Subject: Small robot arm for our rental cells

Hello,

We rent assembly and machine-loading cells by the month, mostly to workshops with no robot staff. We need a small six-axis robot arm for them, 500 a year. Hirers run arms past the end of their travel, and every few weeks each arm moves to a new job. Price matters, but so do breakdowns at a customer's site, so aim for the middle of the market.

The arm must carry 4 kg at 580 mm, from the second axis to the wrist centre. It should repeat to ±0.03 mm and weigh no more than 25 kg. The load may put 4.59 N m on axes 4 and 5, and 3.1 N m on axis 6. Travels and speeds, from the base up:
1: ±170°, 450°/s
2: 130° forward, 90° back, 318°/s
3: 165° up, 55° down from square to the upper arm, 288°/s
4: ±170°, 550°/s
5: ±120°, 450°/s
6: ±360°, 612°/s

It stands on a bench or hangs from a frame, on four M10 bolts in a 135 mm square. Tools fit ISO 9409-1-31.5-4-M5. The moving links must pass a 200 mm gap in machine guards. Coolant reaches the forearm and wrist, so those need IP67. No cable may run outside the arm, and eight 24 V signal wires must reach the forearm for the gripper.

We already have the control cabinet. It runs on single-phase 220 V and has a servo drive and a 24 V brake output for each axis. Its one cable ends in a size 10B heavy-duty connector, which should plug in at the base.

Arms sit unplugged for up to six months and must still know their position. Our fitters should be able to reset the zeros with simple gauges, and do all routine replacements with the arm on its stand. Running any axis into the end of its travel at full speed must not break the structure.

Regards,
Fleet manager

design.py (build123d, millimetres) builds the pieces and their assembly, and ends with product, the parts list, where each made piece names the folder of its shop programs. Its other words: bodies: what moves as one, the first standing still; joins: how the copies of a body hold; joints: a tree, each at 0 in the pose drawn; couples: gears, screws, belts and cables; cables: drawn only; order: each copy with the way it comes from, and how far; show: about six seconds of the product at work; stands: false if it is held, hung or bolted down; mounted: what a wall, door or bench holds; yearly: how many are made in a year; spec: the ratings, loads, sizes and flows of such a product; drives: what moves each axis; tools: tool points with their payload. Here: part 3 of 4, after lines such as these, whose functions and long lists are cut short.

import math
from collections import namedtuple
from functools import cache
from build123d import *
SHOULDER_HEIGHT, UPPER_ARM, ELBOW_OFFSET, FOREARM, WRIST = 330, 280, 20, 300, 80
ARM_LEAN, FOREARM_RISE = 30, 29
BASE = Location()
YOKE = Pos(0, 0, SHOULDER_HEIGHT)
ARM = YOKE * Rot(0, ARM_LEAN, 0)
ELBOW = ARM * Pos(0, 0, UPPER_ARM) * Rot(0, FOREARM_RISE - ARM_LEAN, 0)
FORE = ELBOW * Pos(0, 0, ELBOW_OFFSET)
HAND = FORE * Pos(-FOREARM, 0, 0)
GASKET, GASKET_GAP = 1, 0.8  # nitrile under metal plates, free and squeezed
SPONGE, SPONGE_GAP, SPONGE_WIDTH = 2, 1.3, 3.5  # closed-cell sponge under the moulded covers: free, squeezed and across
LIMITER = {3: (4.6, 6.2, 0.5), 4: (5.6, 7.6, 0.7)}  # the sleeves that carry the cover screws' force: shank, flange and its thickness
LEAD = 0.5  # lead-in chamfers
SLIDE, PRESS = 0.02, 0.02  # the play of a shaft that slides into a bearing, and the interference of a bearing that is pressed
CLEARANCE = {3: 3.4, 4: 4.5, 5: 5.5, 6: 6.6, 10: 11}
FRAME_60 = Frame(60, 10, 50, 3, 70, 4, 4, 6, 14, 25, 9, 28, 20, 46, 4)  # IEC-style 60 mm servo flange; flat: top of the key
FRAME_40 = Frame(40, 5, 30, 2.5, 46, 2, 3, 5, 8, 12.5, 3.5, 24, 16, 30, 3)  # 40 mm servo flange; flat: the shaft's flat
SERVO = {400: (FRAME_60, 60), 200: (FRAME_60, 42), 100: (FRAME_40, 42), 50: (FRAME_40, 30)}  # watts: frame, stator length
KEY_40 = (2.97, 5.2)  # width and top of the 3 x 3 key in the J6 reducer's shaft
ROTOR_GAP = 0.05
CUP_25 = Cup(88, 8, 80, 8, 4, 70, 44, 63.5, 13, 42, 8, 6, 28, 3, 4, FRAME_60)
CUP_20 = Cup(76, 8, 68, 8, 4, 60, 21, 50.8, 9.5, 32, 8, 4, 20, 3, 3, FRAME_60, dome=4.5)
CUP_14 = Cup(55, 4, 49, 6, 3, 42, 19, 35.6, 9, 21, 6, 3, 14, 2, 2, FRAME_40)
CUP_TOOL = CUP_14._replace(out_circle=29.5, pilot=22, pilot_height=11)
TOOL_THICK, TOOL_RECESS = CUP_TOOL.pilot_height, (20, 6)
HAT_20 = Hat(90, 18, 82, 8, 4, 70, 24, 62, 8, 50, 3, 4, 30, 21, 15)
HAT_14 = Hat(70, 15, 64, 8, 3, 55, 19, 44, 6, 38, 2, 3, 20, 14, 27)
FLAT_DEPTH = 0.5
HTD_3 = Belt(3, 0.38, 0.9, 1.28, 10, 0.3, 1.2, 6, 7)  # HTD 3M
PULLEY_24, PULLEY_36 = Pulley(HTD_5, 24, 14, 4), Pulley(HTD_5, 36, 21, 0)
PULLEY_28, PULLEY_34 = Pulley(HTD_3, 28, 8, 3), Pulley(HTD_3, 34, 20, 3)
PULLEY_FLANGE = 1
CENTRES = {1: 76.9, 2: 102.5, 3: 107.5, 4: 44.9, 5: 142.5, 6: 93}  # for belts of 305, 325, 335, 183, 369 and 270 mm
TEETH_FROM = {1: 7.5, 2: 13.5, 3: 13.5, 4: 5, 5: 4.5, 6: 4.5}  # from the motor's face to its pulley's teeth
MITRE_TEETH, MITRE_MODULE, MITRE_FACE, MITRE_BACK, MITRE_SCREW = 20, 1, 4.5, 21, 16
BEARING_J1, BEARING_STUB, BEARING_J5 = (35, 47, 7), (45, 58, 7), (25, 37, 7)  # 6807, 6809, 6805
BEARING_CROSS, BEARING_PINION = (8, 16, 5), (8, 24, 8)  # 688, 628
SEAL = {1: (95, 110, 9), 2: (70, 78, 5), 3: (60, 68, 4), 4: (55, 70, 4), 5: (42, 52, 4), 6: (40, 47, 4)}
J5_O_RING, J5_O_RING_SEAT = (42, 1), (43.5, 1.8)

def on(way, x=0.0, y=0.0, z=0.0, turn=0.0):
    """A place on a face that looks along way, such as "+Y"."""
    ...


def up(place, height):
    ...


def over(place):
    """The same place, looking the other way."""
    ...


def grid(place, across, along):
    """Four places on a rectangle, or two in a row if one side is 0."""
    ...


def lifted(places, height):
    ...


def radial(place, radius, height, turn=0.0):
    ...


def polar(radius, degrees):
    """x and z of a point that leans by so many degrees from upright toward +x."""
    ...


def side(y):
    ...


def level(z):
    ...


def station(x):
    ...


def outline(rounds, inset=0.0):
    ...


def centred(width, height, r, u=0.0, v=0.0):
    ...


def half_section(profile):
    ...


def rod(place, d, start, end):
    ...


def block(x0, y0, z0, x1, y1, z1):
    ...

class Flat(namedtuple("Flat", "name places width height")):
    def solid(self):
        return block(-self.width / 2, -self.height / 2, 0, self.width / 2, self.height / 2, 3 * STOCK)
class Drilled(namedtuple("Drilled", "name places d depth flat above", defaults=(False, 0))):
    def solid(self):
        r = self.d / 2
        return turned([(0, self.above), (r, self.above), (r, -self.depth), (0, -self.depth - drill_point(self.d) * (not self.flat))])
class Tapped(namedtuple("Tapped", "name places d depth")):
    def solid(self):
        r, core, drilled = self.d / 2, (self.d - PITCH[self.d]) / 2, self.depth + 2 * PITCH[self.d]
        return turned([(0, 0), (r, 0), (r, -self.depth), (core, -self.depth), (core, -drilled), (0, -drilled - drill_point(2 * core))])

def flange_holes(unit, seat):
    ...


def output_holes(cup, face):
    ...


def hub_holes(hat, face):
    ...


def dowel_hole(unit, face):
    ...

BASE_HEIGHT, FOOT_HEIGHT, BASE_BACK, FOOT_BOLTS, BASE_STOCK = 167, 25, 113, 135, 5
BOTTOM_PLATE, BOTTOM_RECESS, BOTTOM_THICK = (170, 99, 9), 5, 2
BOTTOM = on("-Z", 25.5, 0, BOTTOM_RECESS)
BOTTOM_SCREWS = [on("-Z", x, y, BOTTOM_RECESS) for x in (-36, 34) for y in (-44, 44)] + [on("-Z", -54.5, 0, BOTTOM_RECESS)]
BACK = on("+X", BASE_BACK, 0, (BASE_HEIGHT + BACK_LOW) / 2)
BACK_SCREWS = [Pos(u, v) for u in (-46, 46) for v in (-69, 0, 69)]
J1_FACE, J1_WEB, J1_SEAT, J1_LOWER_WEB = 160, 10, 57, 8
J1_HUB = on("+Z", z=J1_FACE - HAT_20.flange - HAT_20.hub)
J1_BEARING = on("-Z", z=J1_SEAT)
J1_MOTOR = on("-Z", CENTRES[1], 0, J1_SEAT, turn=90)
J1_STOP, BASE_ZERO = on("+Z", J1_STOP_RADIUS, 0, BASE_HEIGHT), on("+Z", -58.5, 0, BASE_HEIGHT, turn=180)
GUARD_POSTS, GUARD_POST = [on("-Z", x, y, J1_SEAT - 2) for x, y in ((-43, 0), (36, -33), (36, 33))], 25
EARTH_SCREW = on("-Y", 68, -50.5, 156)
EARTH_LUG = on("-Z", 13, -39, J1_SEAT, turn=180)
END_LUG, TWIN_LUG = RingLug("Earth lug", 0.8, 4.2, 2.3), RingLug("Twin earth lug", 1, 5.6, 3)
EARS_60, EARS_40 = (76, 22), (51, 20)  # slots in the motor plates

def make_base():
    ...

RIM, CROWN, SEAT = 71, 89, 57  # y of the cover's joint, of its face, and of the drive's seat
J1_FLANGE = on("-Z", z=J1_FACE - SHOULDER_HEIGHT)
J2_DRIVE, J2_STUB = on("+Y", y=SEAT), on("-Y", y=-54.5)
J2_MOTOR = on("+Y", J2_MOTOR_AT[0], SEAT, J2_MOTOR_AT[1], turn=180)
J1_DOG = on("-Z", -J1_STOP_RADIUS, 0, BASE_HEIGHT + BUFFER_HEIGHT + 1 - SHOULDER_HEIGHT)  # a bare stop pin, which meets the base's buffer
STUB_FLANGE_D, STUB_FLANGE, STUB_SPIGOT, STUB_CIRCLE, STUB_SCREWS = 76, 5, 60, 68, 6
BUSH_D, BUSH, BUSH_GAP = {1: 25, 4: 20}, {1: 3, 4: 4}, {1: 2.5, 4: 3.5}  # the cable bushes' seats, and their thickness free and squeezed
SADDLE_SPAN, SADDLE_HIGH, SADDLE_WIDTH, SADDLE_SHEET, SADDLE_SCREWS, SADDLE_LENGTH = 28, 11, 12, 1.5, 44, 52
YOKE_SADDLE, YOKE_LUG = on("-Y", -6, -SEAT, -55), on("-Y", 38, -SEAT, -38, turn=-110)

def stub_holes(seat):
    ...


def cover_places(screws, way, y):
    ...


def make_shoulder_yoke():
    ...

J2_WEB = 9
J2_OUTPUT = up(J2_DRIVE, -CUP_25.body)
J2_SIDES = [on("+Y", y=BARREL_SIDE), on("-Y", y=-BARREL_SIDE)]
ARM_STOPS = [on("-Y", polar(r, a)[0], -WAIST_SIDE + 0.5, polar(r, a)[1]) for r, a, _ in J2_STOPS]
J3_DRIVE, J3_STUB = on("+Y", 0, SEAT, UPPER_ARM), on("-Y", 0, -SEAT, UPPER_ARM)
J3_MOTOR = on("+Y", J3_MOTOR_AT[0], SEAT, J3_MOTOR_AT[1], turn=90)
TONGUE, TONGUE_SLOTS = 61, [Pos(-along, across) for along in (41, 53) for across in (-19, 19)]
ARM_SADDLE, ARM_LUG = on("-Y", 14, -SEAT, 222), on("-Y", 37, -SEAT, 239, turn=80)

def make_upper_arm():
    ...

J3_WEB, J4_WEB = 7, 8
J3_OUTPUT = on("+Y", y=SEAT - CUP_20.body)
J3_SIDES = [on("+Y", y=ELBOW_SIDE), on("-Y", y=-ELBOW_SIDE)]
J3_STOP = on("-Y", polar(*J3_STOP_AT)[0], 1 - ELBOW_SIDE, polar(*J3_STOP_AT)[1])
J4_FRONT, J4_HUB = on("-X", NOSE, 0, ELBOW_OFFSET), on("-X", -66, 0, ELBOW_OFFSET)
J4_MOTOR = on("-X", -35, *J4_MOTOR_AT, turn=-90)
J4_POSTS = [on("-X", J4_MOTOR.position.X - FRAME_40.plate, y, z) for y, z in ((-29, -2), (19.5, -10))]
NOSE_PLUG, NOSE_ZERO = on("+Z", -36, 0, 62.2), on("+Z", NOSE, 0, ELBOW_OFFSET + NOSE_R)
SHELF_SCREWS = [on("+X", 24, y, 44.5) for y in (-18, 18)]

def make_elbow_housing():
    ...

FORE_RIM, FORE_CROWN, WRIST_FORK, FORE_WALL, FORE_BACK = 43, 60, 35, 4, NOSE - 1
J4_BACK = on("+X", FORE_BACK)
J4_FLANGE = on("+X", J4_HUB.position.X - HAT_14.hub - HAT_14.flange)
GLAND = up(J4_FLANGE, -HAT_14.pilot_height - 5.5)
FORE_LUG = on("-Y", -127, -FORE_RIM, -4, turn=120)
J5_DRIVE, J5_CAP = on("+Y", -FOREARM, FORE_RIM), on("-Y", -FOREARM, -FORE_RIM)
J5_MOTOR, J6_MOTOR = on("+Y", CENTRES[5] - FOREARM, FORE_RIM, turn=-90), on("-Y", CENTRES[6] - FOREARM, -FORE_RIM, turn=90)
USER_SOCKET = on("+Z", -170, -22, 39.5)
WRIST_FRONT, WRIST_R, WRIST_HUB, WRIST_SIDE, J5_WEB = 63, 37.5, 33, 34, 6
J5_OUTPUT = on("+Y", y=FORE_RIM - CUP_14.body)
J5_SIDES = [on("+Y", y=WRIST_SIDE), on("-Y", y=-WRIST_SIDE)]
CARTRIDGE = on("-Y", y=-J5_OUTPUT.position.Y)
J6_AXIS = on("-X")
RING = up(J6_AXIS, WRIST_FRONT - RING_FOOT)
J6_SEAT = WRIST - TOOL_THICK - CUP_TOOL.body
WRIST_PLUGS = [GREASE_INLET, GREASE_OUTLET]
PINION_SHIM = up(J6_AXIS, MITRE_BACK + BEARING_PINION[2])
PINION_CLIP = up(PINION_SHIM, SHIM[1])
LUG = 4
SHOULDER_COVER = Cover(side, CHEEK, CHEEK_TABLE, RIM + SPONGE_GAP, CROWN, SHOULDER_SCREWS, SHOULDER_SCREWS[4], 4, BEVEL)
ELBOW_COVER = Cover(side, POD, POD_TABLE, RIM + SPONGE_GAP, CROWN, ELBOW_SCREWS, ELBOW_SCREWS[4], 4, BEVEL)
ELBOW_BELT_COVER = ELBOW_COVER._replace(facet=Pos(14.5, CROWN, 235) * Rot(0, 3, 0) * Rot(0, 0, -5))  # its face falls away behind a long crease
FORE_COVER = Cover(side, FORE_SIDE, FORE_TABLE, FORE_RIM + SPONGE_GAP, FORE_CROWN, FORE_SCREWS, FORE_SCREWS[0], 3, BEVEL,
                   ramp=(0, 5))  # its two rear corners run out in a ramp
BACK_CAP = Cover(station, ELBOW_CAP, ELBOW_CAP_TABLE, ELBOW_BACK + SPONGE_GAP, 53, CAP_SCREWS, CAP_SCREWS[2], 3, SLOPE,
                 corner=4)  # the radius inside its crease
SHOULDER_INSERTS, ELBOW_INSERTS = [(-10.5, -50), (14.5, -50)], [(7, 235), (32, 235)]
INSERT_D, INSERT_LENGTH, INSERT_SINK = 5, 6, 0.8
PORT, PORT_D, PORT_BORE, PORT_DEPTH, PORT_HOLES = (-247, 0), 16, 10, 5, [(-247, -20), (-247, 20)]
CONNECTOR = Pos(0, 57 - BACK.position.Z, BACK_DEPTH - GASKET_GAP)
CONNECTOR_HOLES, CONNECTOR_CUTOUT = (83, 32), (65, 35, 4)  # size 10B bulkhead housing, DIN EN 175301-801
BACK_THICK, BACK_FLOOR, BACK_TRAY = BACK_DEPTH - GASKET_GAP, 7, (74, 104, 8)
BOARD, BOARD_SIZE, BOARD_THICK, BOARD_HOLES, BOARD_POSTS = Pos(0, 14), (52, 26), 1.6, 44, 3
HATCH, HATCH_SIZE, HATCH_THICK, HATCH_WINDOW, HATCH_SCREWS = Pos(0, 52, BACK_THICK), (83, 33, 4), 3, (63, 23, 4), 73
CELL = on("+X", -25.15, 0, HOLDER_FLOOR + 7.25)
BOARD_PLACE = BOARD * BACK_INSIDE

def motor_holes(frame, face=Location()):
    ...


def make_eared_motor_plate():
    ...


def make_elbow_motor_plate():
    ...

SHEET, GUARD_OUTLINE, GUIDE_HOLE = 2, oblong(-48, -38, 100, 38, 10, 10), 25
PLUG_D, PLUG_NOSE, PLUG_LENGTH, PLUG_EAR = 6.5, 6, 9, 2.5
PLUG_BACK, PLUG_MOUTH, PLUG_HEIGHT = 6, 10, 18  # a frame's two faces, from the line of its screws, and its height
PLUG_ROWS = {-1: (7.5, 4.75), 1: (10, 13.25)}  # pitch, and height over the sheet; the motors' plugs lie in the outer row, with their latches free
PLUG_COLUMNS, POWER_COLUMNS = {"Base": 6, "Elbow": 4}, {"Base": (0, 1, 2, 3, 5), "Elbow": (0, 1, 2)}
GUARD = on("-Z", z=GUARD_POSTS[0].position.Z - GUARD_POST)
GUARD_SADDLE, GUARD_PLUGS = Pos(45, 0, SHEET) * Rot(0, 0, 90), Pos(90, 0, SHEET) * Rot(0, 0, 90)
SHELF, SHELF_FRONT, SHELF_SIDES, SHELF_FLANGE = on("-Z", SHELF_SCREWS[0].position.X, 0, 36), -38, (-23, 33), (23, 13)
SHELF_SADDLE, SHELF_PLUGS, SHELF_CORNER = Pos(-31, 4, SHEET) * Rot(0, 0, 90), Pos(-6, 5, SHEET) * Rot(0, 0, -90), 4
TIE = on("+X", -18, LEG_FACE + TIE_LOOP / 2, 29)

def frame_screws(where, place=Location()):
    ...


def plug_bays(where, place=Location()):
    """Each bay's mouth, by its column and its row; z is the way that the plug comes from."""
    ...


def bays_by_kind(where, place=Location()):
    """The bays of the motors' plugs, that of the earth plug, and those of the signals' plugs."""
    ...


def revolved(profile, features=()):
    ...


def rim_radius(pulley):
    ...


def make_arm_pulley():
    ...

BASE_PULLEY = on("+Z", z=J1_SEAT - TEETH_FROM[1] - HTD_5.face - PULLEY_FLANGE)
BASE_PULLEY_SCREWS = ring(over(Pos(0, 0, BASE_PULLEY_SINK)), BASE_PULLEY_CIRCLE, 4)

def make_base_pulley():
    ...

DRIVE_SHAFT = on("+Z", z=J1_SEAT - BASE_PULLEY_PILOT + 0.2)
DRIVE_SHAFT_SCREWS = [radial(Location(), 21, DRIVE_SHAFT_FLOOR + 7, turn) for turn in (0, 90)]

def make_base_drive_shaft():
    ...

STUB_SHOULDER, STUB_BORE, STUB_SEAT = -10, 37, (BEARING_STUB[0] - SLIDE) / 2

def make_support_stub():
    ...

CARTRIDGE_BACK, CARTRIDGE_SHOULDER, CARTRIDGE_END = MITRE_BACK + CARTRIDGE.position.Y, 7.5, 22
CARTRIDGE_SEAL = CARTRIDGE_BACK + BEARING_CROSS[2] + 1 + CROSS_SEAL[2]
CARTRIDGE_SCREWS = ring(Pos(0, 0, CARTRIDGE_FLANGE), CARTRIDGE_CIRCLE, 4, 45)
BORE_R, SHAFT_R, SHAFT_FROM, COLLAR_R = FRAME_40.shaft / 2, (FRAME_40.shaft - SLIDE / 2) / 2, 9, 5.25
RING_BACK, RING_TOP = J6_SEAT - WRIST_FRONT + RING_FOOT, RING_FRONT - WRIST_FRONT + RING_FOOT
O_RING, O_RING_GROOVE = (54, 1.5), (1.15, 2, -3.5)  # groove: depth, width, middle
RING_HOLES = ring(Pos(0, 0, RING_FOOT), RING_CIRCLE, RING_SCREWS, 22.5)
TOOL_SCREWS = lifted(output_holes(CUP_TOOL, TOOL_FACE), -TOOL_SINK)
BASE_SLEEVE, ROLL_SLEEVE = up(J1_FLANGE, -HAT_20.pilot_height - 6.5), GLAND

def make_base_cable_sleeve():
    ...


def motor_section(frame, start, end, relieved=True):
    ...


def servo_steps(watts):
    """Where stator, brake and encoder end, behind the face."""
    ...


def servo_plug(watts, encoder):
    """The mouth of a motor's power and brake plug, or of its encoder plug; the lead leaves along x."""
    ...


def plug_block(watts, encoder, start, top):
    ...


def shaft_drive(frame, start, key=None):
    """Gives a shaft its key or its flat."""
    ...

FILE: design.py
def servo_brake(watts):
    frame, (stator, brake, _) = SERVO[watts][0], servo_steps(watts)
    with BuildPart() as p:
        add([motor_section(frame, brake, stator), plug_block(watts, False, 0.2 * frame.side + 0.5, brake)])
        add([rod(Location(), frame.shaft + 1, brake, stator), rod(Location(), frame.side / 2 + 9, stator - 12.2, stator - 8.8)], mode=Mode.SUBTRACT)
    return p.part


def servo_encoder(watts):
    frame, (_, brake, end) = SERVO[watts][0], servo_steps(watts)
    with BuildPart() as p:
        revolve(half_section([(0, end), (frame.encoder_d / 2, end, 2), (frame.encoder_d / 2, brake), (frame.shaft / 2 + 0.5, brake),
                              (frame.shaft / 2 + 0.5, brake - 5), (0, brake - 5)]), Axis.Z)
        add(block(0.2 * frame.side, -frame.side, end, frame.side, frame.side, brake), mode=Mode.SUBTRACT)
        add(plug_block(watts, True, 0.2 * frame.side, brake - 1))
    return p.part


def cup_sizes(cup):
    """The output's radius and the top of its bearing ring, the flexspline's radius, and the top of the gear room."""
    return cup.body_d / 2 - 4, cup.race - cup.body, cup.gear / 2, cup.flange + cup.dome - 2


def roller_race(r, z, gap=0.0):
    return [(r + gap, z - 2), (r + gap + 2, z), (r + gap, z + 2)]


def cup_circular_spline(cup):
    """Circular spline and outer race, from the seat at z = 0."""
    out, ring_top, flex, room = cup_sizes(cup)
    shaft, race, step = cup.frame.shaft / 2 + ROTOR_GAP, (ring_top - cup.body) / 2, ring_top + math.copysign(0.3, out - flex)
    dome = [(cup.body_d / 2, cup.flange), (cup.body_d / 2, cup.flange + cup.dome, LEAD)] if cup.dome else []
    return revolved([(out + ROTOR_GAP, 0.5 - cup.body), (cup.body_d / 2, 0.5 - cup.body, LEAD), (cup.body_d / 2, 0), (cup.flange_d / 2, 0),
                     (cup.flange_d / 2, cup.flange, 0.3), *dome, (shaft, cup.flange + cup.dome), (shaft, room),
                     (flex + 0.2, room), (flex + 0.2, step), (out + ROTOR_GAP, step),
                     *reversed(roller_race(out, race, ROTOR_GAP))],
                    [Drilled("screws", flange_holes(cup, Pos(0, 0, cup.flange)), CLEARANCE[cup.screw], cup.flange, True)])


def cup_taps(cup):
    return [Tapped("screws", output_holes(cup, over(Pos(0, 0, -cup.body))), cup.out_screw, {6: 9, 4: 6.2, 3: 5.5}[cup.out_screw])]


def cup_flexspline(cup):
    """Flexspline, inner race and output hub."""
    out, ring_top, flex, room = cup_sizes(cup)
    end = -cup.body - cup.pilot_height
    hub = [(0, end + TOOL_RECESS[1]), (TOOL_RECESS[0] / 2, end + TOOL_RECESS[1]), (TOOL_RECESS[0] / 2, end, 0.3)] if cup is CUP_TOOL else [(0, end)]
    pin = Drilled("dowel", dowel_hole(cup, Pos(0, 0, -cup.body)), cup.dowel, 0, True, cup.dowel + 2)
    return revolved([*hub, (cup.pilot / 2, end, 0.3), (cup.pilot / 2, -cup.body), (out, -cup.body), *roller_race(out, (ring_top - cup.body) / 2),
                     (out, ring_top), (flex, ring_top), (flex, room - 0.5),
                     (flex - 0.6, room - 0.5), (flex - 0.6, ring_top + 1), (0, ring_top + 1)], [*cup_taps(cup), pin])


def cup_wave_generator(cup):
    _, ring_top, flex, room = cup_sizes(cup)
    r, top, floor = (cup.frame.shaft - SLIDE * (cup is CUP_TOOL)) / 2, room - ROTOR_GAP, ring_top + 1 + ROTOR_GAP
    with BuildPart() as p:
        revolve(half_section([(0, floor), (r, floor), (r, top - 7), (flex - 0.65, top - 7), (flex - 0.65, top),
                              (r, top), (r, cup.frame.shaft_length, LEAD), (0, cup.frame.shaft_length)]), Axis.Z)
        shaft_drive(cup.frame, cup.flange + cup.dome + 1.5, KEY_40 if cup is CUP_TOOL else None)
    return p.part


def hat_taps(hat):
    return [Tapped("screws", hub_holes(hat, Pos(0, 0, hat.flange + hat.hub)), hat.screw, 2 * hat.screw)]


def hat_flexspline(hat):
    """Hat-shaped flexspline and outer race, from the face that carries the turning link at z = 0; z runs toward the input."""
    race, flex, shaft = hat.hub_d / 2 - 2, hat.hub_circle / 2 - 5, hat.shaft / 2 + ROTOR_GAP
    return revolved([(shaft, -hat.pilot_height), (hat.pilot / 2, -hat.pilot_height, 0.3), (hat.pilot / 2, 0), (hat.flange_d / 2, 0, 0.3),
                     (hat.flange_d / 2, hat.flange, 0.3), (race + ROTOR_GAP, hat.flange),
                     *reversed(roller_race(race, hat.flange / 2 + 2, ROTOR_GAP)), (race + ROTOR_GAP, 4), (flex, 4), (flex, hat.flange + hat.hub - 6),
                     (flex - 0.6, hat.flange + hat.hub - 6), (flex - 0.6, 4), (shaft, 4)],
                    [Drilled("screws", flange_holes(hat, Pos(0, 0, hat.flange)), CLEARANCE[hat.screw], hat.flange, True),
                     Drilled("dowel", dowel_hole(hat, Location()), hat.dowel, 0, True, hat.dowel + 2)])


def hat_circular_spline(hat):
    race, flex, shaft, top = hat.hub_d / 2 - 2, hat.hub_circle / 2 - 5, hat.shaft / 2 + ROTOR_GAP, hat.flange + hat.hub
    return revolved([(flex + 0.2, 4.3), (race, 4.3), *roller_race(race, hat.flange / 2 + 2), (race, hat.flange + 0.3),
                     (hat.hub_d / 2, hat.flange + 0.3), (hat.hub_d / 2, top, LEAD),
                     (shaft, top), (shaft, top - 5), (flex + 0.2, top - 5)], hat_taps(hat))


def hat_wave_generator(hat):
    flex, r, top = hat.hub_circle / 2 - 5.65, hat.shaft / 2, hat.flange + hat.hub
    end = top + hat.shaft_length
    flats = [radial(Location(), r - FLAT_DEPTH, end - 5.5, turn) for turn in (0, 90)]
    return revolved([(hat.bore / 2, 0), (r, 0), (r, top - 13), (flex, top - 13), (flex, top - 5 - ROTOR_GAP), (r, top - 5 - ROTOR_GAP),
                     (r, end, LEAD), (hat.bore / 2, end)], [Flat("flats", flats, 8, 10)])


def mitre_gear():
    """Straight teeth toward the apex at the origin, the hub along +z, a tooth on +x."""
    m, pitch = MITRE_MODULE, MITRE_TEETH * MITRE_MODULE / 2
    cone = pitch * math.sqrt(2)
    toe, base = 1 - MITRE_FACE / cone, cone * math.cos(math.radians(20))
    involute = lambda r: (lambda a: math.tan(a) - a)(math.acos(min(1, base / r)))
    half = lambda r: (math.pi * m / 2 - 0.12) / (2 * cone) + involute(cone) - involute(r)
    heights = [-1.4 * m, -0.8 * m, -0.4 * m, 0, 0.5 * m, m]
    flank = [(pitch + h / math.sqrt(2), (cone + h) * half(cone + h), pitch - h / math.sqrt(2)) for h in heights]
    heel = [Vector(p) for p in flank] + [Vector(x, -y, z) for x, y, z in reversed(flank)]
    root = Vector(pitch - 1.25 * m / math.sqrt(2), pitch + 1.25 * m / math.sqrt(2))
    with BuildPart() as p:
        revolve(half_section([(BORE_R, toe * root.Y), (toe * root.X, toe * root.Y), (root.X, root.Y), (8, 12.5), (8, MITRE_BACK - 1),
                              (COLLAR_R, MITRE_BACK - 1), (COLLAR_R, MITRE_BACK), (BORE_R, MITRE_BACK)]), Axis.Z)
        tooth = Solid.make_loft([Wire.make_polygon([point * share for point in heel]) for share in (toe + 0.01, 0.99)], True)
        add([Rot(0, 0, 360 * k / MITRE_TEETH) * tooth for k in range(MITRE_TEETH)])
        add(rod(radial(Location(), 0, MITRE_SCREW), 3, 0, 9), mode=Mode.SUBTRACT)
    return p.part


def timing_belt(axis, motor, driven):
    """Round the motor's pulley at the origin and the driven one on +x; the teeth lie in the pulleys' grooves and aren't drawn."""
    wheels = [(0, 0, rim_radius(motor)), (CENTRES[axis], 0, rim_radius(driven))]
    with BuildPart() as p:
        extrude(outline(wheels, -motor.belt.back) - outline(wheels, -0.02), motor.belt.width, dir=(0, 0, 1))
    return p.part


def connector_housing():
    with BuildPart() as p:
        extrude(outline(centred(93, 43, 4)), 4, dir=(0, 0, 1))
        extrude(outline(centred(73, 43, 6)), 29, dir=(0, 0, 1))
        extrude(outline(centred(66, 36, 3)), 29, dir=(0, 0, 1), mode=Mode.SUBTRACT)
        with Locations(*grid(Location(), *CONNECTOR_HOLES)):
            Hole(CLEARANCE[4] / 2)
    return p.part


def connector_gasket():
    with BuildPart() as p:
        extrude(level(-(GASKET + GASKET_GAP) / 2) * (outline(centred(93, 43, 4)) - outline(centred(66, 36, 3))), GASKET, dir=(0, 0, 1))
        with Locations(*grid(Location(), *CONNECTOR_HOLES)):
            Hole(CLEARANCE[4] / 2)
    return p.part


def connector_insert():
    with BuildPart() as p:
        extrude(level(4) * outline(centred(66, 36, 3)), 8, dir=(0, 0, 1))
        extrude(level(12) * outline(centred(52, 28, 2)), 19, dir=(0, 0, 1))
        with BuildSketch(level(31)):
            with GridLocations(4, 4, 12, 6):
                Rectangle(2, 2)
        extrude(amount=-6, mode=Mode.SUBTRACT)
    return p.part


def connector_lever():
    with BuildPart() as p:
        for y in (21.5, -27.5):
            extrude(side(y) * outline([(22, 13, 7), (40, 30, 5), (34, 33, 5), (19, 27, 5)]), 6, dir=(0, 1, 0))
        extrude(side(-21.5) * outline([(34.5, 33, 3), (36, 38, 2)]), 43, dir=(0, 1, 0))
    return p.part


def cell_holder():
    with BuildPart() as p:
        add(block(-28.5, -8.3, 0, 28.5, 8.3, 12.5))
        add(rod(CELL * Pos(0, 0.15), 14.6, 0, 50.6), mode=Mode.SUBTRACT)
    return p.part


def cell():
    return revolved([(0, 0), (7.15, 0, 0.4), (7.15, 49.1, 0.4), (2.55, 49.1), (2.55, 50.3), (0, 50.3)])


def user_socket():
    with BuildPart() as p:
        revolve(half_section([(0, -12), (4.5, -12), (4.5, -6), (6, -6), (6, 13.5, 0.5), (4.2, 13.5), (4.2, 9), (0, 9)]), Axis.Z)
        with BuildSketch():
            RegularPolygon(7, 6, major_radius=False)
        extrude(amount=4)
    return p.part


def port_plug():
    """A blind grommet. Its groove is 0.3 narrower than the cover's wall, which it grips."""
    shank, barb, wall, nose = PORT_BORE / 2 + 0.15, 0.6, -1.7, -4.5
    return revolved([(0, 0), (shank - 2, 0), (shank - 2, nose), (shank - 0.6, nose), (shank + barb, wall - 0.8), (shank + barb, wall), (shank, wall),
                     (shank, 0), (PORT_D / 2 - 0.1, 0), (PORT_D / 2 - 0.1, 1.5, 0.3), (0, 1.5)])

# ---------------------------------------------------------------- where each copy sits, in the order of assembly
FITTED, JOINS, COUPLES, JOINTS, DRIVES = {}, [], [], [], []
LINKS = ["base", "yoke", "upper arm", "elbow", "forearm", "wrist", "flange"]
TOOL = HAND * up(J6_AXIS, WRIST - TOOL_THICK)
AXES = {
    1: (BASE * J1_HUB, (-170, 170), 0, 450, 25, 56, 50),
    2: (YOKE * on("+Y"), (-130, 90), ARM_LEAN, 318, 67, 157, 100),
    3: (ELBOW * on("+Y"), (-55, 165), FOREARM_RISE - ARM_LEAN, 288, 28, 57, 100),
    4: (FORE * J4_FLANGE, (-170, 170), 0, 550, 5.4, 18, 50),
    5: (HAND * on("+Y"), (-120, 120), 0, 450, 5.4, 16, 80),
    6: (over(TOOL), (-360, 360), 0, 612, 3.7, 12, 50),
}


def out(place):
    return list(place.z_axis.direction)


def fit(piece, body, *places):
    """Notes copies of a piece on a body, and gives their names."""
    before = FITTED.setdefault(piece, [])
    before += [(body, place) for place in places]
    return [f"{piece}-{k + 1}" for k in range(len(before) - len(places), len(before))]


def put(names, toward=None, travel=0):
    return {"put": names, "from": out(toward), "travel": travel} if toward is not None else {"put": names}


def lay(piece, body, place, travel, held_by=None, toward=None, join="press"):
    names = fit(piece, body, place)
    if held_by:
        JOINS.append([names[0], held_by, join])
    return put(names, place if toward is None else toward, travel)


def drive_in(piece, body, link, places, travel):
    return put(fit(piece, body, *(link * place for place in places)), link * places[0], travel)


def bench(name, steps, toward, travel):
    """Built aside, then put in as one."""
    return [{"group": name, "steps": steps}, put([f"@{name}"], toward, travel)]

def hinge(name, fixed, moving, place, **more):
    JOINTS.append({"name": name, "type": "hinge", "on": fixed, "moves": moving, "at": list(place.position), "axis": out(place), **more})


def bearing(name, inner_body, outer_body, place, toward, travel, shaft=None, seat=None):
    rings = fit(f"{name} inner ring", inner_body, place) + fit(f"{name} outer ring", outer_body, place)
    JOINS.extend([ring_name, holder, "press"] for ring_name, holder in zip(rings, (shaft, seat)) if holder)
    return put(rings, toward, travel)


def reducer(axis, kind, place, turned_by=0.0):
    """A strain wave unit between two links, with the hinges of the axis and of its wave generator."""
    at, (low, high), pose, _, _, _, ratio = AXES[axis]
    fixed, moving, wave = LINKS[axis - 1], LINKS[axis], f"J{axis} wave generator"
    names = fit(f"{kind} circular spline", fixed, place) + fit(f"{kind} flexspline", moving,
                                                               place * Rot(0, 0, turned_by)) + fit(f"{kind} wave generator", wave, place)
    hinge(f"J{axis}", fixed, moving, at, range=[low - pose, high - pose])
    hinge(wave, fixed, wave, at)
    COUPLES.append({"follows": wave, "drive": f"J{axis}", "ratio": -ratio, "between": [names[2], names[1]], "unit": True})
    return put(names)


def clocked(unit, holder, body, face):
    """The dowel for a reducer's output, pressed into the bare link with its lands square to the radius."""
    return lay(f"Dowel {unit.dowel}", body, dowel_hole(unit, face)[0], 12, holder)


def pulley_on(piece, pulley, body, place, flat, toward):
    """A pulley and the set screw that holds it on its key or flat."""
    length = 4 if pulley is PULLEY_34 else 6
    screw = radial(place, flat + length, PULLEY_FLANGE + pulley.belt.face / 2)
    return [lay(piece, body, place, 25, toward=toward), lay(f"Set screw M{pulley.screw}x{length}", body, screw, 11)]


def driven_pulley(axis, piece, pulley, body, seat, flat):
    return pulley_on(piece, pulley, body, over(up(seat, TEETH_FROM[axis] + pulley.belt.face + PULLEY_FLANGE)), flat, seat)


def servo(axis, watts, body, face, plate):
    """A motor with its plate and pulley, as it leaves the bench."""
    frame, rotor, kind = SERVO[watts][0], f"J{axis} rotor", f"Servo {watts} W"
    piece, pulley = ("Arm pulley", PULLEY_24) if frame is FRAME_60 else ("Wrist pulley", PULLEY_28)
    names = fit(f"{kind} stator", body, face) + fit(f"{kind} rotor", rotor, face) + fit(f"{kind} brake", body, face) + fit(f"{kind} encoder", body,
                                                                                                                           face)
    _, _, _, speed, rated, peak, _ = AXES[axis]
    DRIVES.append({"joint": f"J{axis}", "by": names[:2], "rated": rated, "peak": peak, "speed": speed, "brake": True,
                   **({"with": "J5"} if axis == 6 else {})})
    hinge(rotor, body, rotor, face)
    return [put(names), lay(plate, body, face, 30),
            drive_in(f"Black screw M{frame.screw}x{frame.flange + frame.plate}", body, face,
                     motor_holes(frame, over(Pos(0, 0, -frame.flange)) * Rot(0, 0, 90)), 110),
            *pulley_on(piece, pulley, rotor, up(face, TEETH_FROM[axis] - PULLEY_FLANGE), frame.flat, face)]


def belt(axis, body, face, driven, wheel, wheel_body):
    """The belt from a motor's pulley to the wheel that it drives."""
    normal, way = face.z_axis.direction, driven.position - face.position
    place = Location(Plane(up(face, TEETH_FROM[axis] + 0.5).position, way - normal * way.dot(normal), normal))
    names = fit(f"J{axis} belt", body, place)
    pulley = next(f"{piece}-{k + 1}" for piece in ("Arm pulley", "Wrist pulley") for k,
                  (on_body, _) in enumerate(FITTED.get(piece, [])) if on_body == f"J{axis} rotor")
    COUPLES.append({"follows": f"J{axis} rotor", "drive": wheel_body, "between": [pulley, wheel], "belt": names[0]})
    return {"put": names, "in_place": "wound"}


def last(piece):
    return f"{piece}-{len(FITTED[piece])}"


def saddle(body, holder, link, place):
    """Clamps the leads, in two rows, on a sponge pad."""
    return [lay("Cable pad", body, link * place, 25, holder, join="glue"), lay("Cable saddle", body, link * place, 25),
            drive_in("Screw M3x6", body, link, lifted(grid(place, SADDLE_SCREWS, 0), SADDLE_SHEET), 25)]


def plugs(where, body, place):
    """A frame of sockets with the plugs that go into them."""
    power_bays, earth_bay, round_bays = bays_by_kind(where, place)
    names = fit(f"{where} plug frame", body, place) + fit(f"{where} plug", body, *round_bays) + fit(f"{where} power plug", body, *power_bays)
    names += fit(f"{where} earth plug", body, earth_bay)
    return [put(names, place, 25), drive_in("Screw M3x6", body, place, lifted(frame_screws(where), PLUG_EAR), 30)]


def earthed(body, lug, travel, kind=END_LUG):
    return [lay(kind.piece, body, lug, travel), lay("Sems screw M5x8", body, up(lug, kind.thick), travel)]


def end_stop(body, casting, place, buffered=True):
    pin = lay("Stop pin", body, place, 25, casting)
    return [pin, lay("Buffer", body, place, 12, last("Stop pin"))] if buffered else [pin]


def close(cover, piece, seal, body, link, way, place=Location(), inserts=()):
    """A cover on one side of a link. Its screws draw the limiters down on the casting, and these set the gasket's squeeze."""
    sign, rim, outward = int(way[0] + "1"), cover.joint - SPONGE_GAP, link * on(way)
    if way[1] == "Y":
        seat, holes = Location(side(sign * (cover.joint - SPONGE / 2) + SPONGE / 2)), cover_places(cover.screws, way, sign * rim)
    else:
        seat, holes = Location(station(cover.joint - SPONGE)), [on(way, rim, spot.X, spot.Y) for spot, _ in cover.screws]
    steps = [put(fit(piece, body, link * place)), drive_in(f"Limiter M{cover.screw}", body, link, holes, 25),
             lay(seal, body, link * seat, 10, last(piece), over(outward), "glue"),
             *[lay("Insert M4", body, link * on(way, x, sign * (cover.crown - INSERT_SINK), z), 10, last(piece)) for x, z in inserts]]
    JOINS.extend([name, last(piece), "press"] for name in steps[1]["put"])
    return [*bench(last(piece).lower(), steps, outward, 30),
            drive_in({4: "Screw M4x12", 3: "Screw M3x10"}[cover.screw], body, link, lifted(holes, SPONGE_GAP + LUG + LIMITER[cover.screw][2]), 30)]


def base_and_waist():
    flange, hub, shaft = YOKE * J1_FLANGE, over(up(J1_HUB, -J1_WEB)), DRIVE_SHAFT * Rot(0, 0, -90)
    steps = [put(fit("Base", "base", BASE)),
             lay("J1 seal", "base", on("+Z", z=BASE_HEIGHT - 6 + SEAL[1][2]), 15, "Base-1"),
             *end_stop("base", "Base-1", J1_STOP)]
    gear = [reducer(1, "J1 reducer", flange),
            lay("Base drive shaft", "J1 wave generator", shaft, 25, toward=flange),
            *[lay("Set screw M4x6", "J1 wave generator", shaft * up(screw, HAT_20.shaft / 2 - FLAT_DEPTH + 6 - 21), 12)
              for screw in DRIVE_SHAFT_SCREWS]]
    yoke = [put(fit("Shoulder yoke", "yoke", YOKE)), lay("Base cable sleeve", "yoke", YOKE * BASE_SLEEVE, 20, "Shoulder yoke-1"),
            lay("Wear sleeve", "yoke", up(flange, -1), 15, "Shoulder yoke-1"), clocked(HAT_20, "Shoulder yoke-1", "yoke", flange),
            *end_stop("yoke", "Shoulder yoke-1", YOKE * J1_DOG, buffered=False),
            *bench("J1 gear", gear, flange, 140),
            drive_in("Black screw M4x25", "yoke", YOKE, flange_holes(HAT_20, up(J1_FLANGE, HAT_20.flange)), 40)]
    return steps + [
        *bench("yoke", yoke, BASE, 150),
        drive_in("Black screw M4x16", "base", BASE, hub_holes(HAT_20, hub), 130),
        bearing("J1 shaft bearing", "J1 wave generator", "base", over(J1_BEARING), J1_BEARING, 70, "Base drive shaft-1"),
        lay("Base pulley", "J1 wave generator", BASE_PULLEY, 65, toward=J1_BEARING),
        drive_in("Black screw M3x16", "J1 wave generator", BASE_PULLEY, BASE_PULLEY_SCREWS, 65),
        *bench("J1 motor", servo(1, 200, "base", J1_MOTOR, "Eared motor plate"), J1_MOTOR, 160),
        drive_in("Sems screw M5x12", "base", BASE, grid(up(J1_MOTOR, FRAME_60.plate), *EARS_60), 70),
        belt(1, "base", J1_MOTOR, J1_BEARING, "Base pulley-1", "J1 wave generator")]


def forked_joint(axis, cup, kind, casting, fork, link, drive, output, web, stub, turned_by):
    """Reducer from one side and support stub from the other, once the link hangs between the cheeks."""
    fixed, moving = LINKS[axis - 1], LINKS[axis]
    return [*bench(f"J{axis} gear", [reducer(axis, kind, fork * drive, turned_by)], fork * drive, 70),
            drive_in("Black screw M4x16", fixed, fork, flange_holes(cup, up(drive, cup.flange)), 30),
            drive_in({6: "Black screw M6x16", 4: "Black screw M4x12"}[cup.out_screw], moving, link, output_holes(cup, over(up(output, -web))), 120),
            bearing("Support bearing", fixed, moving, fork * up(stub, STUB_SHOULDER - BEARING_STUB[2]), fork * stub, 40, seat=casting),
            lay("Support stub", fixed, fork * stub, 40),
            drive_in("Black screw M4x12", fixed, fork, stub_holes(up(stub, STUB_FLANGE)), 30),
            *driven_pulley(axis, "Arm pulley", PULLEY_24, f"J{axis} wave generator", fork * drive, FRAME_60.flat)]


def shoulder():
    arm = [put(fit("Upper arm", "upper arm", ARM)), clocked(CUP_25, "Upper arm-1", "upper arm", ARM * J2_OUTPUT),
           lay("J2 seal", "upper arm", ARM * J2_SIDES[0], 10, "Upper arm-1"),
           *[step for stop in ARM_STOPS for step in end_stop("upper arm", "Upper arm-1", ARM * stop)]]
    steps = [*bench("upper arm", arm, ARM, 130), *forked_joint(2, CUP_25, "J2 reducer", "Upper arm-1", YOKE, ARM, J2_DRIVE, J2_OUTPUT, J2_WEB,
                                                               J2_STUB, ARM_LEAN)]
    wheel = last("Arm pulley")
    return steps + [
        *bench("J2 motor", servo(2, 400, "yoke", YOKE * J2_MOTOR, "Eared motor plate"), YOKE * J2_MOTOR, 130),
        drive_in("Sems screw M5x12", "yoke", YOKE, grid(up(J2_MOTOR, FRAME_60.plate), *EARS_60), 30),
        belt(2, "yoke", YOKE * J2_MOTOR, YOKE * J2_DRIVE, wheel, "J2 wave generator")]


def elbow():
    housing = [put(fit("Elbow housing", "elbow", ELBOW)), clocked(CUP_20, "Elbow housing-1", "elbow", ELBOW * J3_OUTPUT),
               lay("J3 seal", "elbow", ELBOW * J3_SIDES[0], 10, "Elbow housing-1"),
               *end_stop("elbow", "Elbow housing-1", ELBOW * J3_STOP), lay("Button screw M4x6", "elbow", ELBOW * NOSE_PLUG, 12)]
    steps = [*bench("elbow", housing, ELBOW * on("-X"), 110),
             *forked_joint(3, CUP_20, "J3 reducer", "Elbow housing-1", ARM, ELBOW, J3_DRIVE, J3_OUTPUT, J3_WEB, J3_STUB, FOREARM_RISE - ARM_LEAN)]
    wheel = last("Arm pulley")
    return steps + [
        *bench("J3 motor", servo(3, 200, "upper arm", ARM * J3_MOTOR, "Elbow motor plate"), ARM * J3_MOTOR, 115),
        drive_in("Sems screw M4x12", "upper arm", ARM, [up(J3_MOTOR, FRAME_60.plate) * place for place in TONGUE_SLOTS], 30),
        belt(3, "upper arm", ARM * J3_MOTOR, ARM * J3_DRIVE, wheel, "J3 wave generator")]


def forearm():
    flange = FORE * J4_FLANGE
    pulley = ELBOW * on("+X", J4_MOTOR.position.X - TEETH_FROM[4] - HTD_3.face - PULLEY_FLANGE, 0, ELBOW_OFFSET)
    arm = [put(fit("Forearm", "forearm", FORE)), lay("Roll cable bush", "forearm", FORE * up(GLAND, -(BUSH_GAP[4] + BUSH[4]) / 2), 45, "Forearm-1"),
           lay("Roll cable sleeve", "forearm", FORE * ROLL_SLEEVE, 40, "Forearm-1"),
           clocked(HAT_14, "Forearm-1", "forearm", flange), lay("User socket", "forearm", FORE * USER_SOCKET, 20),
           *bench("J4 gear", [reducer(4, "J4 reducer", flange)], flange, 80),
           drive_in("Black screw M3x20", "forearm", FORE, flange_holes(HAT_14, up(J4_FLANGE, HAT_14.flange)), 45),
           lay("J4 seal", "forearm", FORE * up(J4_BACK, -LEAD), 45, "Forearm-1"),
           *pulley_on("Roll pulley", PULLEY_34, "J4 wave generator", pulley, HAT_14.shaft / 2 - FLAT_DEPTH, pulley)]
    motor = servo(4, 100, "elbow", ELBOW * J4_MOTOR, "Roll motor plate")
    return [
        *bench("forearm", arm, ELBOW * J4_FRONT, 60),
        drive_in("Black screw M3x12", "elbow", ELBOW, hub_holes(HAT_14, over(up(J4_HUB, -J4_WEB))), 125),
        belt(4, "elbow", ELBOW * J4_MOTOR, flange, "Roll pulley-1", "J4 wave generator"),
        *bench("J4 motor", motor, ELBOW * on("+X"), 110),
        drive_in("Sems screw M4x12", "elbow", ELBOW, [over(up(post, -FRAME_40.plate)) for post in J4_POSTS], 90)]


def wrist():
    body = [put(fit("Wrist body", "wrist", HAND)), clocked(CUP_14, "Wrist body-1", "wrist", HAND * J5_OUTPUT),
            *[lay("J5 seal", "wrist", HAND * face, 10, "Wrist body-1") for face in J5_SIDES],
            *[lay(piece, "wrist", HAND * up(plug, lift), 12) for plug in WRIST_PLUGS for piece, lift in (("Sealing washer", 0), ("Button screw M4x6", 1))]]
    gear = [reducer(5, "J5 reducer", FORE * J5_DRIVE)]
    cartridge, cross, pinion, seat = HAND * CARTRIDGE, HAND * on("-Y", turn=180 / MITRE_TEETH), HAND * J6_AXIS, HAND * on("+X", -J6_SEAT)
    gear_screw = radial(Location(), FRAME_40.flat + 4, MITRE_SCREW)
    cross_gear = [put(fit("Gear cartridge", "wrist", cartridge)),
                  lay("Cross shaft seal", "wrist", up(cartridge, CARTRIDGE_SEAL), 15, "Gear cartridge-1", over(cartridge)),
                  bearing("Cross shaft bearing", "cross shaft", "wrist", up(cartridge, CARTRIDGE_BACK), over(cartridge), 10, seat="Gear cartridge-1"),
                  bearing("Cross shaft bearing", "cross shaft", "wrist", up(cartridge, CARTRIDGE_END - BEARING_CROSS[2]), cartridge, 10,
                          seat="Gear cartridge-1"),
                  lay("Cross shaft", "cross shaft", cross, 45), lay("Mitre gear", "cross shaft", cross, 20, toward=over(cross)),
                  lay("Set screw M3x4", "cross shaft", cross * gear_screw, 10)]
    cap = [put(fit("Bearing cap", "forearm", FORE * J5_CAP)),
           bearing("J5 support bearing", "wrist", "forearm", up(cartridge, CARTRIDGE_SHOULDER), over(cartridge), 15, seat="Bearing cap-1")]
    head = [put(fit("Wrist ring", "wrist", HAND * RING)), {"put": fit("O-ring", "wrist", HAND * up(RING, O_RING_GROOVE[2])), "from": out(seat),
                                                           "travel": 10},
            {"group": "J6 gear", "steps": [reducer(6, "J6 reducer", seat)]}, put(["@J6 gear"], seat, 45),
            drive_in("Black screw M3x10", "wrist", seat, flange_holes(CUP_14, Pos(0, 0, CUP_14.flange)), 20),
            *bench("flange", [put(fit("Tool flange", "flange", TOOL)), clocked(CUP_TOOL, "Tool flange-1", "flange", over(TOOL))], TOOL, 20),
            drive_in("Black screw M3x12", "flange", TOOL, TOOL_SCREWS, 20),
            lay("J6 seal", "wrist", HAND * up(RING, RING_TOP), 15, "Wrist ring-1")]
    pinion_gear = [put(fit("Pinion shaft", "J6 wave generator", pinion)),
                   bearing("Pinion bearing", "J6 wave generator", "wrist", up(pinion, MITRE_BACK), seat, 25),
                   lay("Mitre gear", "J6 wave generator", pinion, 20, toward=seat), lay("Set screw M3x4", "J6 wave generator", pinion * gear_screw, 10)]
    hinge("cross shaft", "wrist", "cross shaft", cross)
    COUPLES.append({"follows": "cross shaft", "drive": "J6 wave generator", "ratio": 1, "between": ["Mitre gear-1", "Mitre gear-2"]})
    steps = [*bench("wrist", body, pinion, 90), *[lay("J5 O-ring", "forearm", FORE * up(face, -(J5_O_RING_SEAT[1] + LEAD) / 2), 10)
                                                  for face in (J5_DRIVE, J5_CAP)],
             *bench("J5 gear", gear, FORE * J5_DRIVE, 35),
             drive_in("Black screw M3x8", "forearm", FORE, flange_holes(CUP_14, up(J5_DRIVE, CUP_14.flange)), 20),
             drive_in("Black screw M3x10", "wrist", HAND, output_holes(CUP_14, over(up(J5_OUTPUT, -J5_WEB))), 80),
             *bench("cross gear", cross_gear, cartridge, 45), drive_in("Button screw M3x8", "wrist", cartridge, CARTRIDGE_SCREWS, 35),
             *bench("cap", cap, cartridge, 35), drive_in("Black screw M3x8", "forearm", FORE, flange_holes(CUP_14, up(J5_CAP, CUP_14.flange)), 20),
             *bench("pinion", pinion_gear, pinion, 65), lay("Shim", "wrist", HAND * PINION_SHIM, 45),
             lay("Circlip", "wrist", HAND * PINION_CLIP, 45, "Wrist body-1", join="snap"),
             *bench("tool head", head, pinion, 65), drive_in("Black screw M3x8", "wrist", HAND * RING, RING_HOLES, 25)]
    for axis, watts, face, shaft, shaft_body in ((5, 100, J5_MOTOR, FORE * J5_DRIVE, "J5 wave generator"),
                                                 (6, 50, J6_MOTOR, up(cross, FORE_RIM), "cross shaft")):
        steps += driven_pulley(axis, "Wrist pulley", PULLEY_28, shaft_body, shaft, FRAME_40.flat)
        wheel = last("Wrist pulley")
        steps += [*bench(f"J{axis} motor", servo(axis, watts, "forearm", FORE * face, "Wrist motor plate"), FORE * face, 95),
                  drive_in("Sems screw M3x8", "forearm", FORE, grid(up(face, FRAME_40.plate), *EARS_40), 20),
                  belt(axis, "forearm", FORE * face, shaft, wheel, shaft_body)]
    return steps


BACK_COVER = up(BACK, GASKET_GAP)
HOLDER = over(BACK_COVER * up(HATCH, GASKET_GAP))


def covers():
    board, plug, lid = BACK_COVER * up(BOARD_PLACE, BOARD_POSTS), BACK_COVER * up(CONNECTOR, GASKET_GAP), over(HOLDER)
    back = [put(fit("Back cover", "base", BACK_COVER)), lay("Connector gasket", "base", plug, 10),
            put(fit("Connector housing", "base", plug) + fit("Connector insert", "base", plug) + fit("Connector lever", "base", plug,
                                                                                                     plug * Rot(0, 0, 180)), plug, 15),
            drive_in("Screw M4x10", "base", plug, grid(Pos(0, 0, 4), *CONNECTOR_HOLES), 12),
            drive_in("Spacer", "base", BACK_COVER, grid(BOARD_PLACE, BOARD_HOLES, 0), 15), lay("Battery board", "base", board, 15),
            drive_in("Screw M3x8", "base", board, grid(Pos(0, 0, BOARD_THICK), BOARD_HOLES, 0), 15)]
    hatch = [put(fit("Battery hatch", "base", lid)), lay("Cell holder", "base", HOLDER, 15, "Battery hatch-1", join="glue"),
             lay("Cell", "base", HOLDER * CELL, 20, "Cell holder-1", HOLDER, "snap")]
    guard = [put(fit("Belt guard", "base", GUARD)), lay("Guide grommet", "base", GUARD, 15, "Belt guard-1", join="snap"),
             *saddle("base", "Belt guard-1", GUARD, GUARD_SADDLE), *plugs("Base", "base", GUARD * GUARD_PLUGS)]
    shelf = [put(fit("Cable shelf", "elbow", ELBOW * SHELF)), *saddle("elbow", "Cable shelf-1", ELBOW * SHELF, SHELF_SADDLE),
             *plugs("Elbow", "elbow", ELBOW * SHELF * SHELF_PLUGS)]
    tie = fit("Cable tie", "elbow", ELBOW * SHELF * TIE)
    JOINS.append([*tie, "Cable shelf-1", "tie"])
    return [
        lay("Base cable bush", "yoke", YOKE * over(up(BASE_SLEEVE, (BUSH[1] + BUSH_GAP[1]) / 2)), 10, "Shoulder yoke-1", join="snap"),
        *saddle("yoke", "Shoulder yoke-1", YOKE, YOKE_SADDLE), *saddle("upper arm", "Upper arm-1", ARM, ARM_SADDLE),
        *earthed("base", EARTH_LUG, 70), *earthed("yoke", YOKE * YOKE_LUG, 25, TWIN_LUG), *earthed("upper arm", ARM * ARM_LUG, 25, TWIN_LUG),
        *earthed("forearm", FORE * FORE_LUG, 15),
        *bench("shelf", shelf, ELBOW * on("+X"), 70), drive_in("Sems screw M4x12", "elbow", ELBOW, lifted(SHELF_SCREWS, SHEET), 35),
        {"put": tie, "in_place": "tied"},
        drive_in("Guard post", "base", BASE, GUARD_POSTS, 70), *bench("guard", guard, GUARD, 40),
        drive_in("Button screw M4x8", "base", BASE, lifted(GUARD_POSTS, GUARD_POST + SHEET), 40),
        lay("Bottom plate", "base", BOTTOM, 15), drive_in("Button screw M4x8", "base", BASE, lifted(BOTTOM_SCREWS, BOTTOM_THICK), 15),
        lay("Back gasket", "base", up(BACK, (GASKET_GAP - GASKET) / 2), 10), *bench("back", back, BACK, 25),
        drive_in("Button screw M4x20", "base", BACK_COVER, lifted(BACK_SCREWS, BACK_THICK), 25), lay("Button screw M4x6", "base", EARTH_SCREW, 12),
        lay("Hatch gasket", "base", up(lid, -(GASKET + GASKET_GAP) / 2), 10), *bench("hatch", hatch, lid, 25),
        drive_in("Button screw M4x10", "base", lid, grid(Pos(0, 0, HATCH_THICK), HATCH_SCREWS, 0), 15),
        *close(SHOULDER_COVER, "Shoulder belt cover", "Shoulder gasket", "yoke", YOKE, "+Y"),
        *close(SHOULDER_COVER, "Shoulder cable cover", "Shoulder gasket", "yoke", YOKE, "-Y", inserts=SHOULDER_INSERTS),
        *close(ELBOW_BELT_COVER, "Elbow belt cover", "Elbow gasket", "upper arm", ARM, "+Y"),
        *close(ELBOW_COVER, "Elbow cable cover", "Elbow gasket", "upper arm", ARM, "-Y", inserts=ELBOW_INSERTS),
        *close(BACK_CAP, "Elbow cap", "Cap gasket", "elbow", ELBOW, "+X"),
        *[step for way, sign, place in (("+Y", 1, Location()), ("-Y", -1, Rot(180, 0, 0))) for step in
          (*close(FORE_COVER, "Forearm cover", "Forearm gasket", "forearm", FORE, way, place),
           lay("Port plug", "forearm", FORE * on(way, PORT[0], sign * (FORE_CROWN - PORT_DEPTH), PORT[1]), 10, last("Forearm cover"), join="snap"))]]


ORDER = base_and_waist() + shoulder() + elbow() + forearm() + wrist() + covers()


def placed(piece, shape):
    return [place * shape for _, place in FITTED[piece]]


# ---------------------------------------------------------------- harness
# Each lead is a bundle of loose, fine-stranded ETFE cores in a braided screen, which twists far more readily than a sheathed cable.
# Its diameter, its column and row in the flat bundle, and its radius and angle in the J1 and J4 sleeves:
LEADS = {
    "J2 power": (5, -3, 1, (6.6, 180), None), "J2 encoder": (3, -3, -1, (7.5, 138), None),
    "J3 power": (4.5, 2, 1, (6.8, 30), None), "J3 encoder": (3, 2, -1, (7.5, 70), None),
    "J4 power": (4, 1, 1, (7, 346), None), "J4 encoder": (3, 1, -1, (2.2, 0), None),
    "J5 power": (4, 0, 1, (7, 265), (3.7, 150)), "J5 encoder": (3, 0, -1, (7.5, 104), (4.2, 210)),
    "J6 power": (4, -1, 1, (7, 224), (3.7, 30)), "J6 encoder": (3, -1, -1, (2.2, 110), (4.2, 330)),
    "user": (3.5, -2, 1, (7.3, 305), (3.9, 90)), "earth": (2.5, -2, -1, (2.2, 235), (4.3, 270)),
}
WRIST_LEADS = [lead for lead in LEADS if LEADS[lead][4]]
LEAD_PITCH, ROW, BUNDLE, LEAD_GRIP, GLAND_CIRCLE = 4.5, 2.1, 6.4, 0.3, 12  # BUNDLE: from a saddle's seat to the middle between its rows
X, Y, Z = (1, 0, 0), (0, 1, 0), (0, 0, 1)
BACKWARD, INWARD, DOWN = (-1, 0, 0), (0, -1, 0), (0, 0, -1)
FRAMES = dict(zip(LINKS, (BASE, YOKE, ARM, ELBOW, FORE)))


def in_bore(lead, axis, radius=None):
    own, angle = LEADS[lead][3 if axis == 1 else 4]
    return polar(radius or own, angle)[::-1]


def cable_bush(axis, outside, leads, radius=None):
    with BuildPart() as p:
        with BuildSketch():
            Circle(outside / 2)
            for lead in leads:
                with Locations(in_bore(lead, axis, radius)):
                    Circle((LEADS[lead][0] - LEAD_GRIP) / 2, mode=Mode.SUBTRACT)
        extrude(amount=BUSH[axis])
    return p.part


def make_base_cable_bush():
    """Grips the leads at the J1 sleeve's head and seals nothing. It is slit to each hole; the slits aren't drawn"""
    return cable_bush(1, BUSH_D[1], LEADS)


def make_roll_cable_bush():
    """The forearm's gland: unslit, larger than its bore, and squeezed against a shoulder by the sleeve's head.
    It is threaded on before the leads get their plugs, and each lead's cores are potted solid where they pass it."""
    return cable_bush(4, BUSH_D[4] + 0.6, WRIST_LEADS, GLAND_CIRCLE / 2)


def way_point(body, point, heading):
    frame = FRAMES[body]
    return [body, list((frame * Pos(point)).position), list((frame * Pos(Vector(heading).normalized())).position - frame.position)]


def at_place(body, place, leaving=False):
    """A lead's end at a mouth that looks along z."""
    return way_point(body, place.position, place.z_axis.direction * (1 if leaving else -1))


def column_of(lead, body):
    return LEADS[lead][1] + 0.5 * (body in ("base", "elbow"))


def in_bundle(lead, body, across, *stations):
    along, rows = Vector(across) * column_of(lead, body) * LEAD_PITCH, LEADS[lead][2] * ROW
    return [way_point(body, Vector(point) + along + Vector(heading).cross(Vector(across)).normalized() * rows, heading) for point, heading in stations]


def in_sleeve(lead, axis, body, *points, radius=None):
    u, v = in_bore(lead, axis, radius)
    return [way_point(body, Vector(point) + (Vector(u, v, 0) if axis == 1 else Vector(0, u, v)), Z if axis == 1 else BACKWARD) for point in points]


def bay_of(lead, body):
    """The back of a lead's socket and the tail of its plug."""
    where, place = ("Base", GUARD * GUARD_PLUGS) if body == "base" else ("Elbow", SHELF * SHELF_PLUGS)
    bay = plug_bays(where, place)[(PLUG_COLUMNS[where] - 1) / 2 - column_of(lead, body), LEADS[lead][2]]
    return at_place(body, over(up(bay, -PLUG_MOUTH - PLUG_BACK))), at_place(body, up(bay, PLUG_LENGTH), leaving=True)


def into_motor(lead, body, face, watts):
    return at_place(body, face * Pos(servo_plug(watts, "encoder" in lead)) * on("+X"))


def in_lug(body, lug, kind=END_LUG, leaving=False):
    return at_place(body, lug * on("+X", 15, 0, kind.axis), leaving)


def j1_lead(lead):
    shift = 1 if "encoder" in lead else -1
    return [way_point("base", (129, -8 + 2.5 * shift, 66), BACKWARD), way_point("base", (112.5, -22 + 2.5 * shift, 77), (-0.1, -1, 1)),
            way_point("base", (109.5, -32.5 + 2.2 * shift, 102), (-0.4, -0.2, 1)),
            way_point("base", (94, -41 + 2 * shift, 127 + 3 * shift), (-1, 0, 0.5)), into_motor(lead, "base", J1_MOTOR, 200)]


def base_tail(lead):
    """From the base connector to the frame under the belt guard. On the way down the leads spread to the pitch of their bays."""
    spread = (0, PLUG_ROWS[LEADS[lead][2]][0] / LEAD_PITCH, 0)
    return [*in_bundle(lead, "base", Y, ((129, 0, 56), BACKWARD)), *in_bundle(lead, "base", spread, ((104.5, 0, 30), DOWN)), bay_of(lead, "base")[0]]


def arm_lead(lead):
    """From the plug under the belt guard to the J2 or J3 motor or the elbow's frame. The earth wire stops at a lug on each link: a list of runs."""
    shift, clamp, runs = 1 if "encoder" in lead else -1, GUARD.position.Z - SHEET - BUNDLE, []
    way = [bay_of(lead, "base")[1], *in_bundle(lead, "base", Y, ((51, 0, clamp), BACKWARD), ((39, 0, clamp), BACKWARD), ((19, 0, 13), BACKWARD)),
           *in_sleeve(lead, 1, "base", (0, 0, 29)), *in_sleeve(lead, 1, "yoke", (0, 0, -160))]
    if lead.startswith("J2"):
        return [way + [way_point("yoke", (-20, -10, -140), (-1, -0.6, 0.4)), way_point("yoke", (-32 + 3 * shift, -30, -122 - 4 * shift), (0, -0.5, 1)),
                       into_motor(lead, "yoke", J2_MOTOR, 400)]]
    way += in_bundle(lead, "yoke", X, ((-8, -26, -139), (-0.4, -1, 0)), ((-17, -48, -135), (-0.3, -1, 0.4)), ((-17, -65, -112), (0.15, 0, 1)))
    if lead == "earth":
        runs += [way + [way_point("yoke", (5, -76, -92), (1, 0, 0.5)), in_lug("yoke", YOKE_LUG, TWIN_LUG)]]
        way = [in_lug("yoke", YOKE_LUG, TWIN_LUG, True), way_point("yoke", (5, -72, -84), BACKWARD)]
    clamp = -SEAT - BUNDLE
    way += in_bundle(lead, "yoke", X, ((-6, clamp, -66), Z), ((-6, clamp, -48), Z), ((0, -73, -20), Z), ((0, -56, -2), Y))
    way += in_bundle(lead, "upper arm", X, ((0, -38, 0), Y), ((6, -14, 26), (0.2, 0, 1)), ((14, -17, 80), (0.1, -0.1, 1)), ((16, -27, 125), (0, -0.3, 1)),
                     ((19, -40, 149), (0, -1, 0.6)), ((19, -64, 176), Z), ((14, clamp, 214), Z), ((14, clamp, 229), Z))
    if lead.startswith("J3"):  # clamped past J2, and back down to its motor
        return [way + [way_point("upper arm", (21, -73, 241 + 2 * shift), INWARD), way_point("upper arm", (20 + 2 * shift, -82, 226), DOWN),
                       way_point("upper arm", (35 + 2.2 * shift, -72, 178), (0, 0.6, -1)), way_point("upper arm", (33 + 2.2 * shift, -42, 151), (0, 1, -0.4)),
                       way_point("upper arm", (30 + 5 * shift, -29, 138), (-0.4, 1, -0.5)), into_motor(lead, "upper arm", J3_MOTOR, 200)]]
    if lead == "earth":
        runs += [way + [way_point("upper arm", (24, -78, 262), (1, 0, 0.4)), in_lug("upper arm", ARM_LUG, TWIN_LUG)]]
        way = [in_lug("upper arm", ARM_LUG, TWIN_LUG, True), way_point("upper arm", (22, -72, 274), (-1, 0, 0.3))]
    else:
        way += in_bundle(lead, "upper arm", X, ((4, -75, 260), (-0.2, 0, 1)))
    clamp = SHELF.position.Z - SHEET - BUNDLE
    way += in_bundle(lead, "upper arm", X, ((2, -57, 280), Y))
    way += in_bundle(lead, "elbow", X, ((-3, -41, 3), (-0.4, 1, 0.4)), ((-25, -20, 26), (0, 0.8, 0.4)))
    way += in_bundle(lead, "elbow", INWARD, ((-15, -4, clamp), X), ((-1, -4, clamp), X))
    return runs + [way + [bay_of(lead, "elbow")[0]]]

def wrist_lead(lead):
    """From the plug in the elbow to the J4 motor, or round a loop to the shelf's tie and through J4 into the forearm."""
    shift, way = 1 if "encoder" in lead else -1, [bay_of(lead, "elbow")[1]]
    if lead.startswith("J4"):
        return way + [way_point("elbow", (46, -14 - 2 * shift, 12 + 3 * shift), (0, 0.4, -1)), into_motor(lead, "elbow", J4_MOTOR, 100)]
    way += [way_point("elbow", (47, 14 + in_bore(lead, 4)[0], 13), (0, 1, -1.5))]
    way += in_sleeve(lead, 4, "elbow", (28, 17, 3), (SHELF * TIE).position, (-33, 0, ELBOW_OFFSET)) + in_sleeve(lead, 4, "forearm", (-102.5, 0, 0))
    way += in_sleeve(lead, 4, "forearm", (-108, 0, 0), (-113, 0, 0), radius=GLAND_CIRCLE / 2)
    if lead.startswith("J5"):
        return way + [way_point("forearm", (-129, -12 - 2 * shift, 14), (-1, -1, 1.6)), way_point("forearm", (-143 + 4 * shift, -27, 29), (-1, -0.3, 0)),
                      into_motor(lead, "forearm", J5_MOTOR, 100)]
    if lead.startswith("J6"):
        return way + [way_point("forearm", (-130, 7 + 2.5 * shift, 15), (-0.5, 0, 1)), way_point("forearm", (-146, 8 + 2.5 * shift, 28), (-1, 0.15, 0)),
                      way_point("forearm", (-188 - 4 * shift, 17 + 2 * shift, 30), BACKWARD), into_motor(lead, "forearm", J6_MOTOR, 50)]
    if lead == "earth":
        return way + [way_point("forearm", (-128, -20, -6), (-0.5, -1, 0.2)), way_point("forearm", (-138.5, -38, 13), (0, -1, 0.3)),
                      in_lug("forearm", FORE_LUG)]
    return way + [way_point("forearm", (-144, -6, 29), (-1, -0.5, 0)),
                  way_point("forearm", up(USER_SOCKET, -9).position + Vector(4.5, 0, 0), BACKWARD)]


def cable(d, name, way):
    colours = {"power": "orange", "encoder": "green", "user": "grey", "earth": "#9bb51e", "battery": "red"}
    return {"d": d, "finish": colours[name.split()[-1]] + " rubber", "through": way}


CABLES = [
    cable(4.5, "J1 power", j1_lead("J1 power")), cable(3, "J1 encoder", j1_lead("J1 encoder")),
    *[cable(LEADS[lead][0], lead, way) for lead in LEADS for way in (base_tail(lead), *arm_lead(lead))],
    *[cable(LEADS[lead][0], lead, wrist_lead(lead)) for lead in ("J4 power", "J4 encoder", *WRIST_LEADS)],
    cable(3, "earth", [way_point("base", (129, -24, 54), BACKWARD), way_point("base", (112, -29, 42), (-0.4, -0.4, -1)),
                       way_point("base", (96, -41, 35), BACKWARD), way_point("base", (20, -42, 35), BACKWARD), way_point("base", (-12, -40, 43), Z),
                       in_lug("base", EARTH_LUG)]),
    # The cell's lead has a loop that lets the hatch come 60 mm out.
    cable(2, "battery", [at_place("base", HOLDER * on("+X", 28.5, 0, 6), True), way_point("base", (109, 29, 134), (-0.3, 0.3, -1)),
                         way_point("base", (104, 37, 100), DOWN), way_point("base", (108, 31, 91), INWARD), way_point("base", (111, 27, 112), Z),
                         way_point("base", (111, 20, 124), INWARD), way_point("base", (111, 14, 116), DOWN)]),
    cable(2, "battery", [way_point("base", (111, 10, 94), DOWN), way_point("base", (111, 16, 78), DOWN), way_point("base", (129, 16, 66), X)]),
]


if __name__ == "__main__":
    assembly = Compound(children=[
        *placed("Base", make_base()),  # Base
        *placed("Base drive shaft", make_base_drive_shaft()),  # Base drive shaft
        *placed("Shoulder yoke", make_shoulder_yoke()),  # Shoulder yoke
        *placed("Base cable sleeve", make_base_cable_sleeve()),  # Base cable sleeve
        *placed("Base pulley", make_base_pulley()),  # Base pulley
        *placed("Eared motor plate", make_eared_motor_plate()),  # Eared motor plate
        *placed("Arm pulley", make_arm_pulley()),  # Arm pulley
        *placed("Upper arm", make_upper_arm()),  # Upper arm
        *placed("Support stub", make_support_stub()),  # Support stub
        *placed("Elbow housing", make_elbow_housing()),  # Elbow housing
        *placed("Elbow motor plate", make_elbow_motor_plate()),  # Elbow motor plate
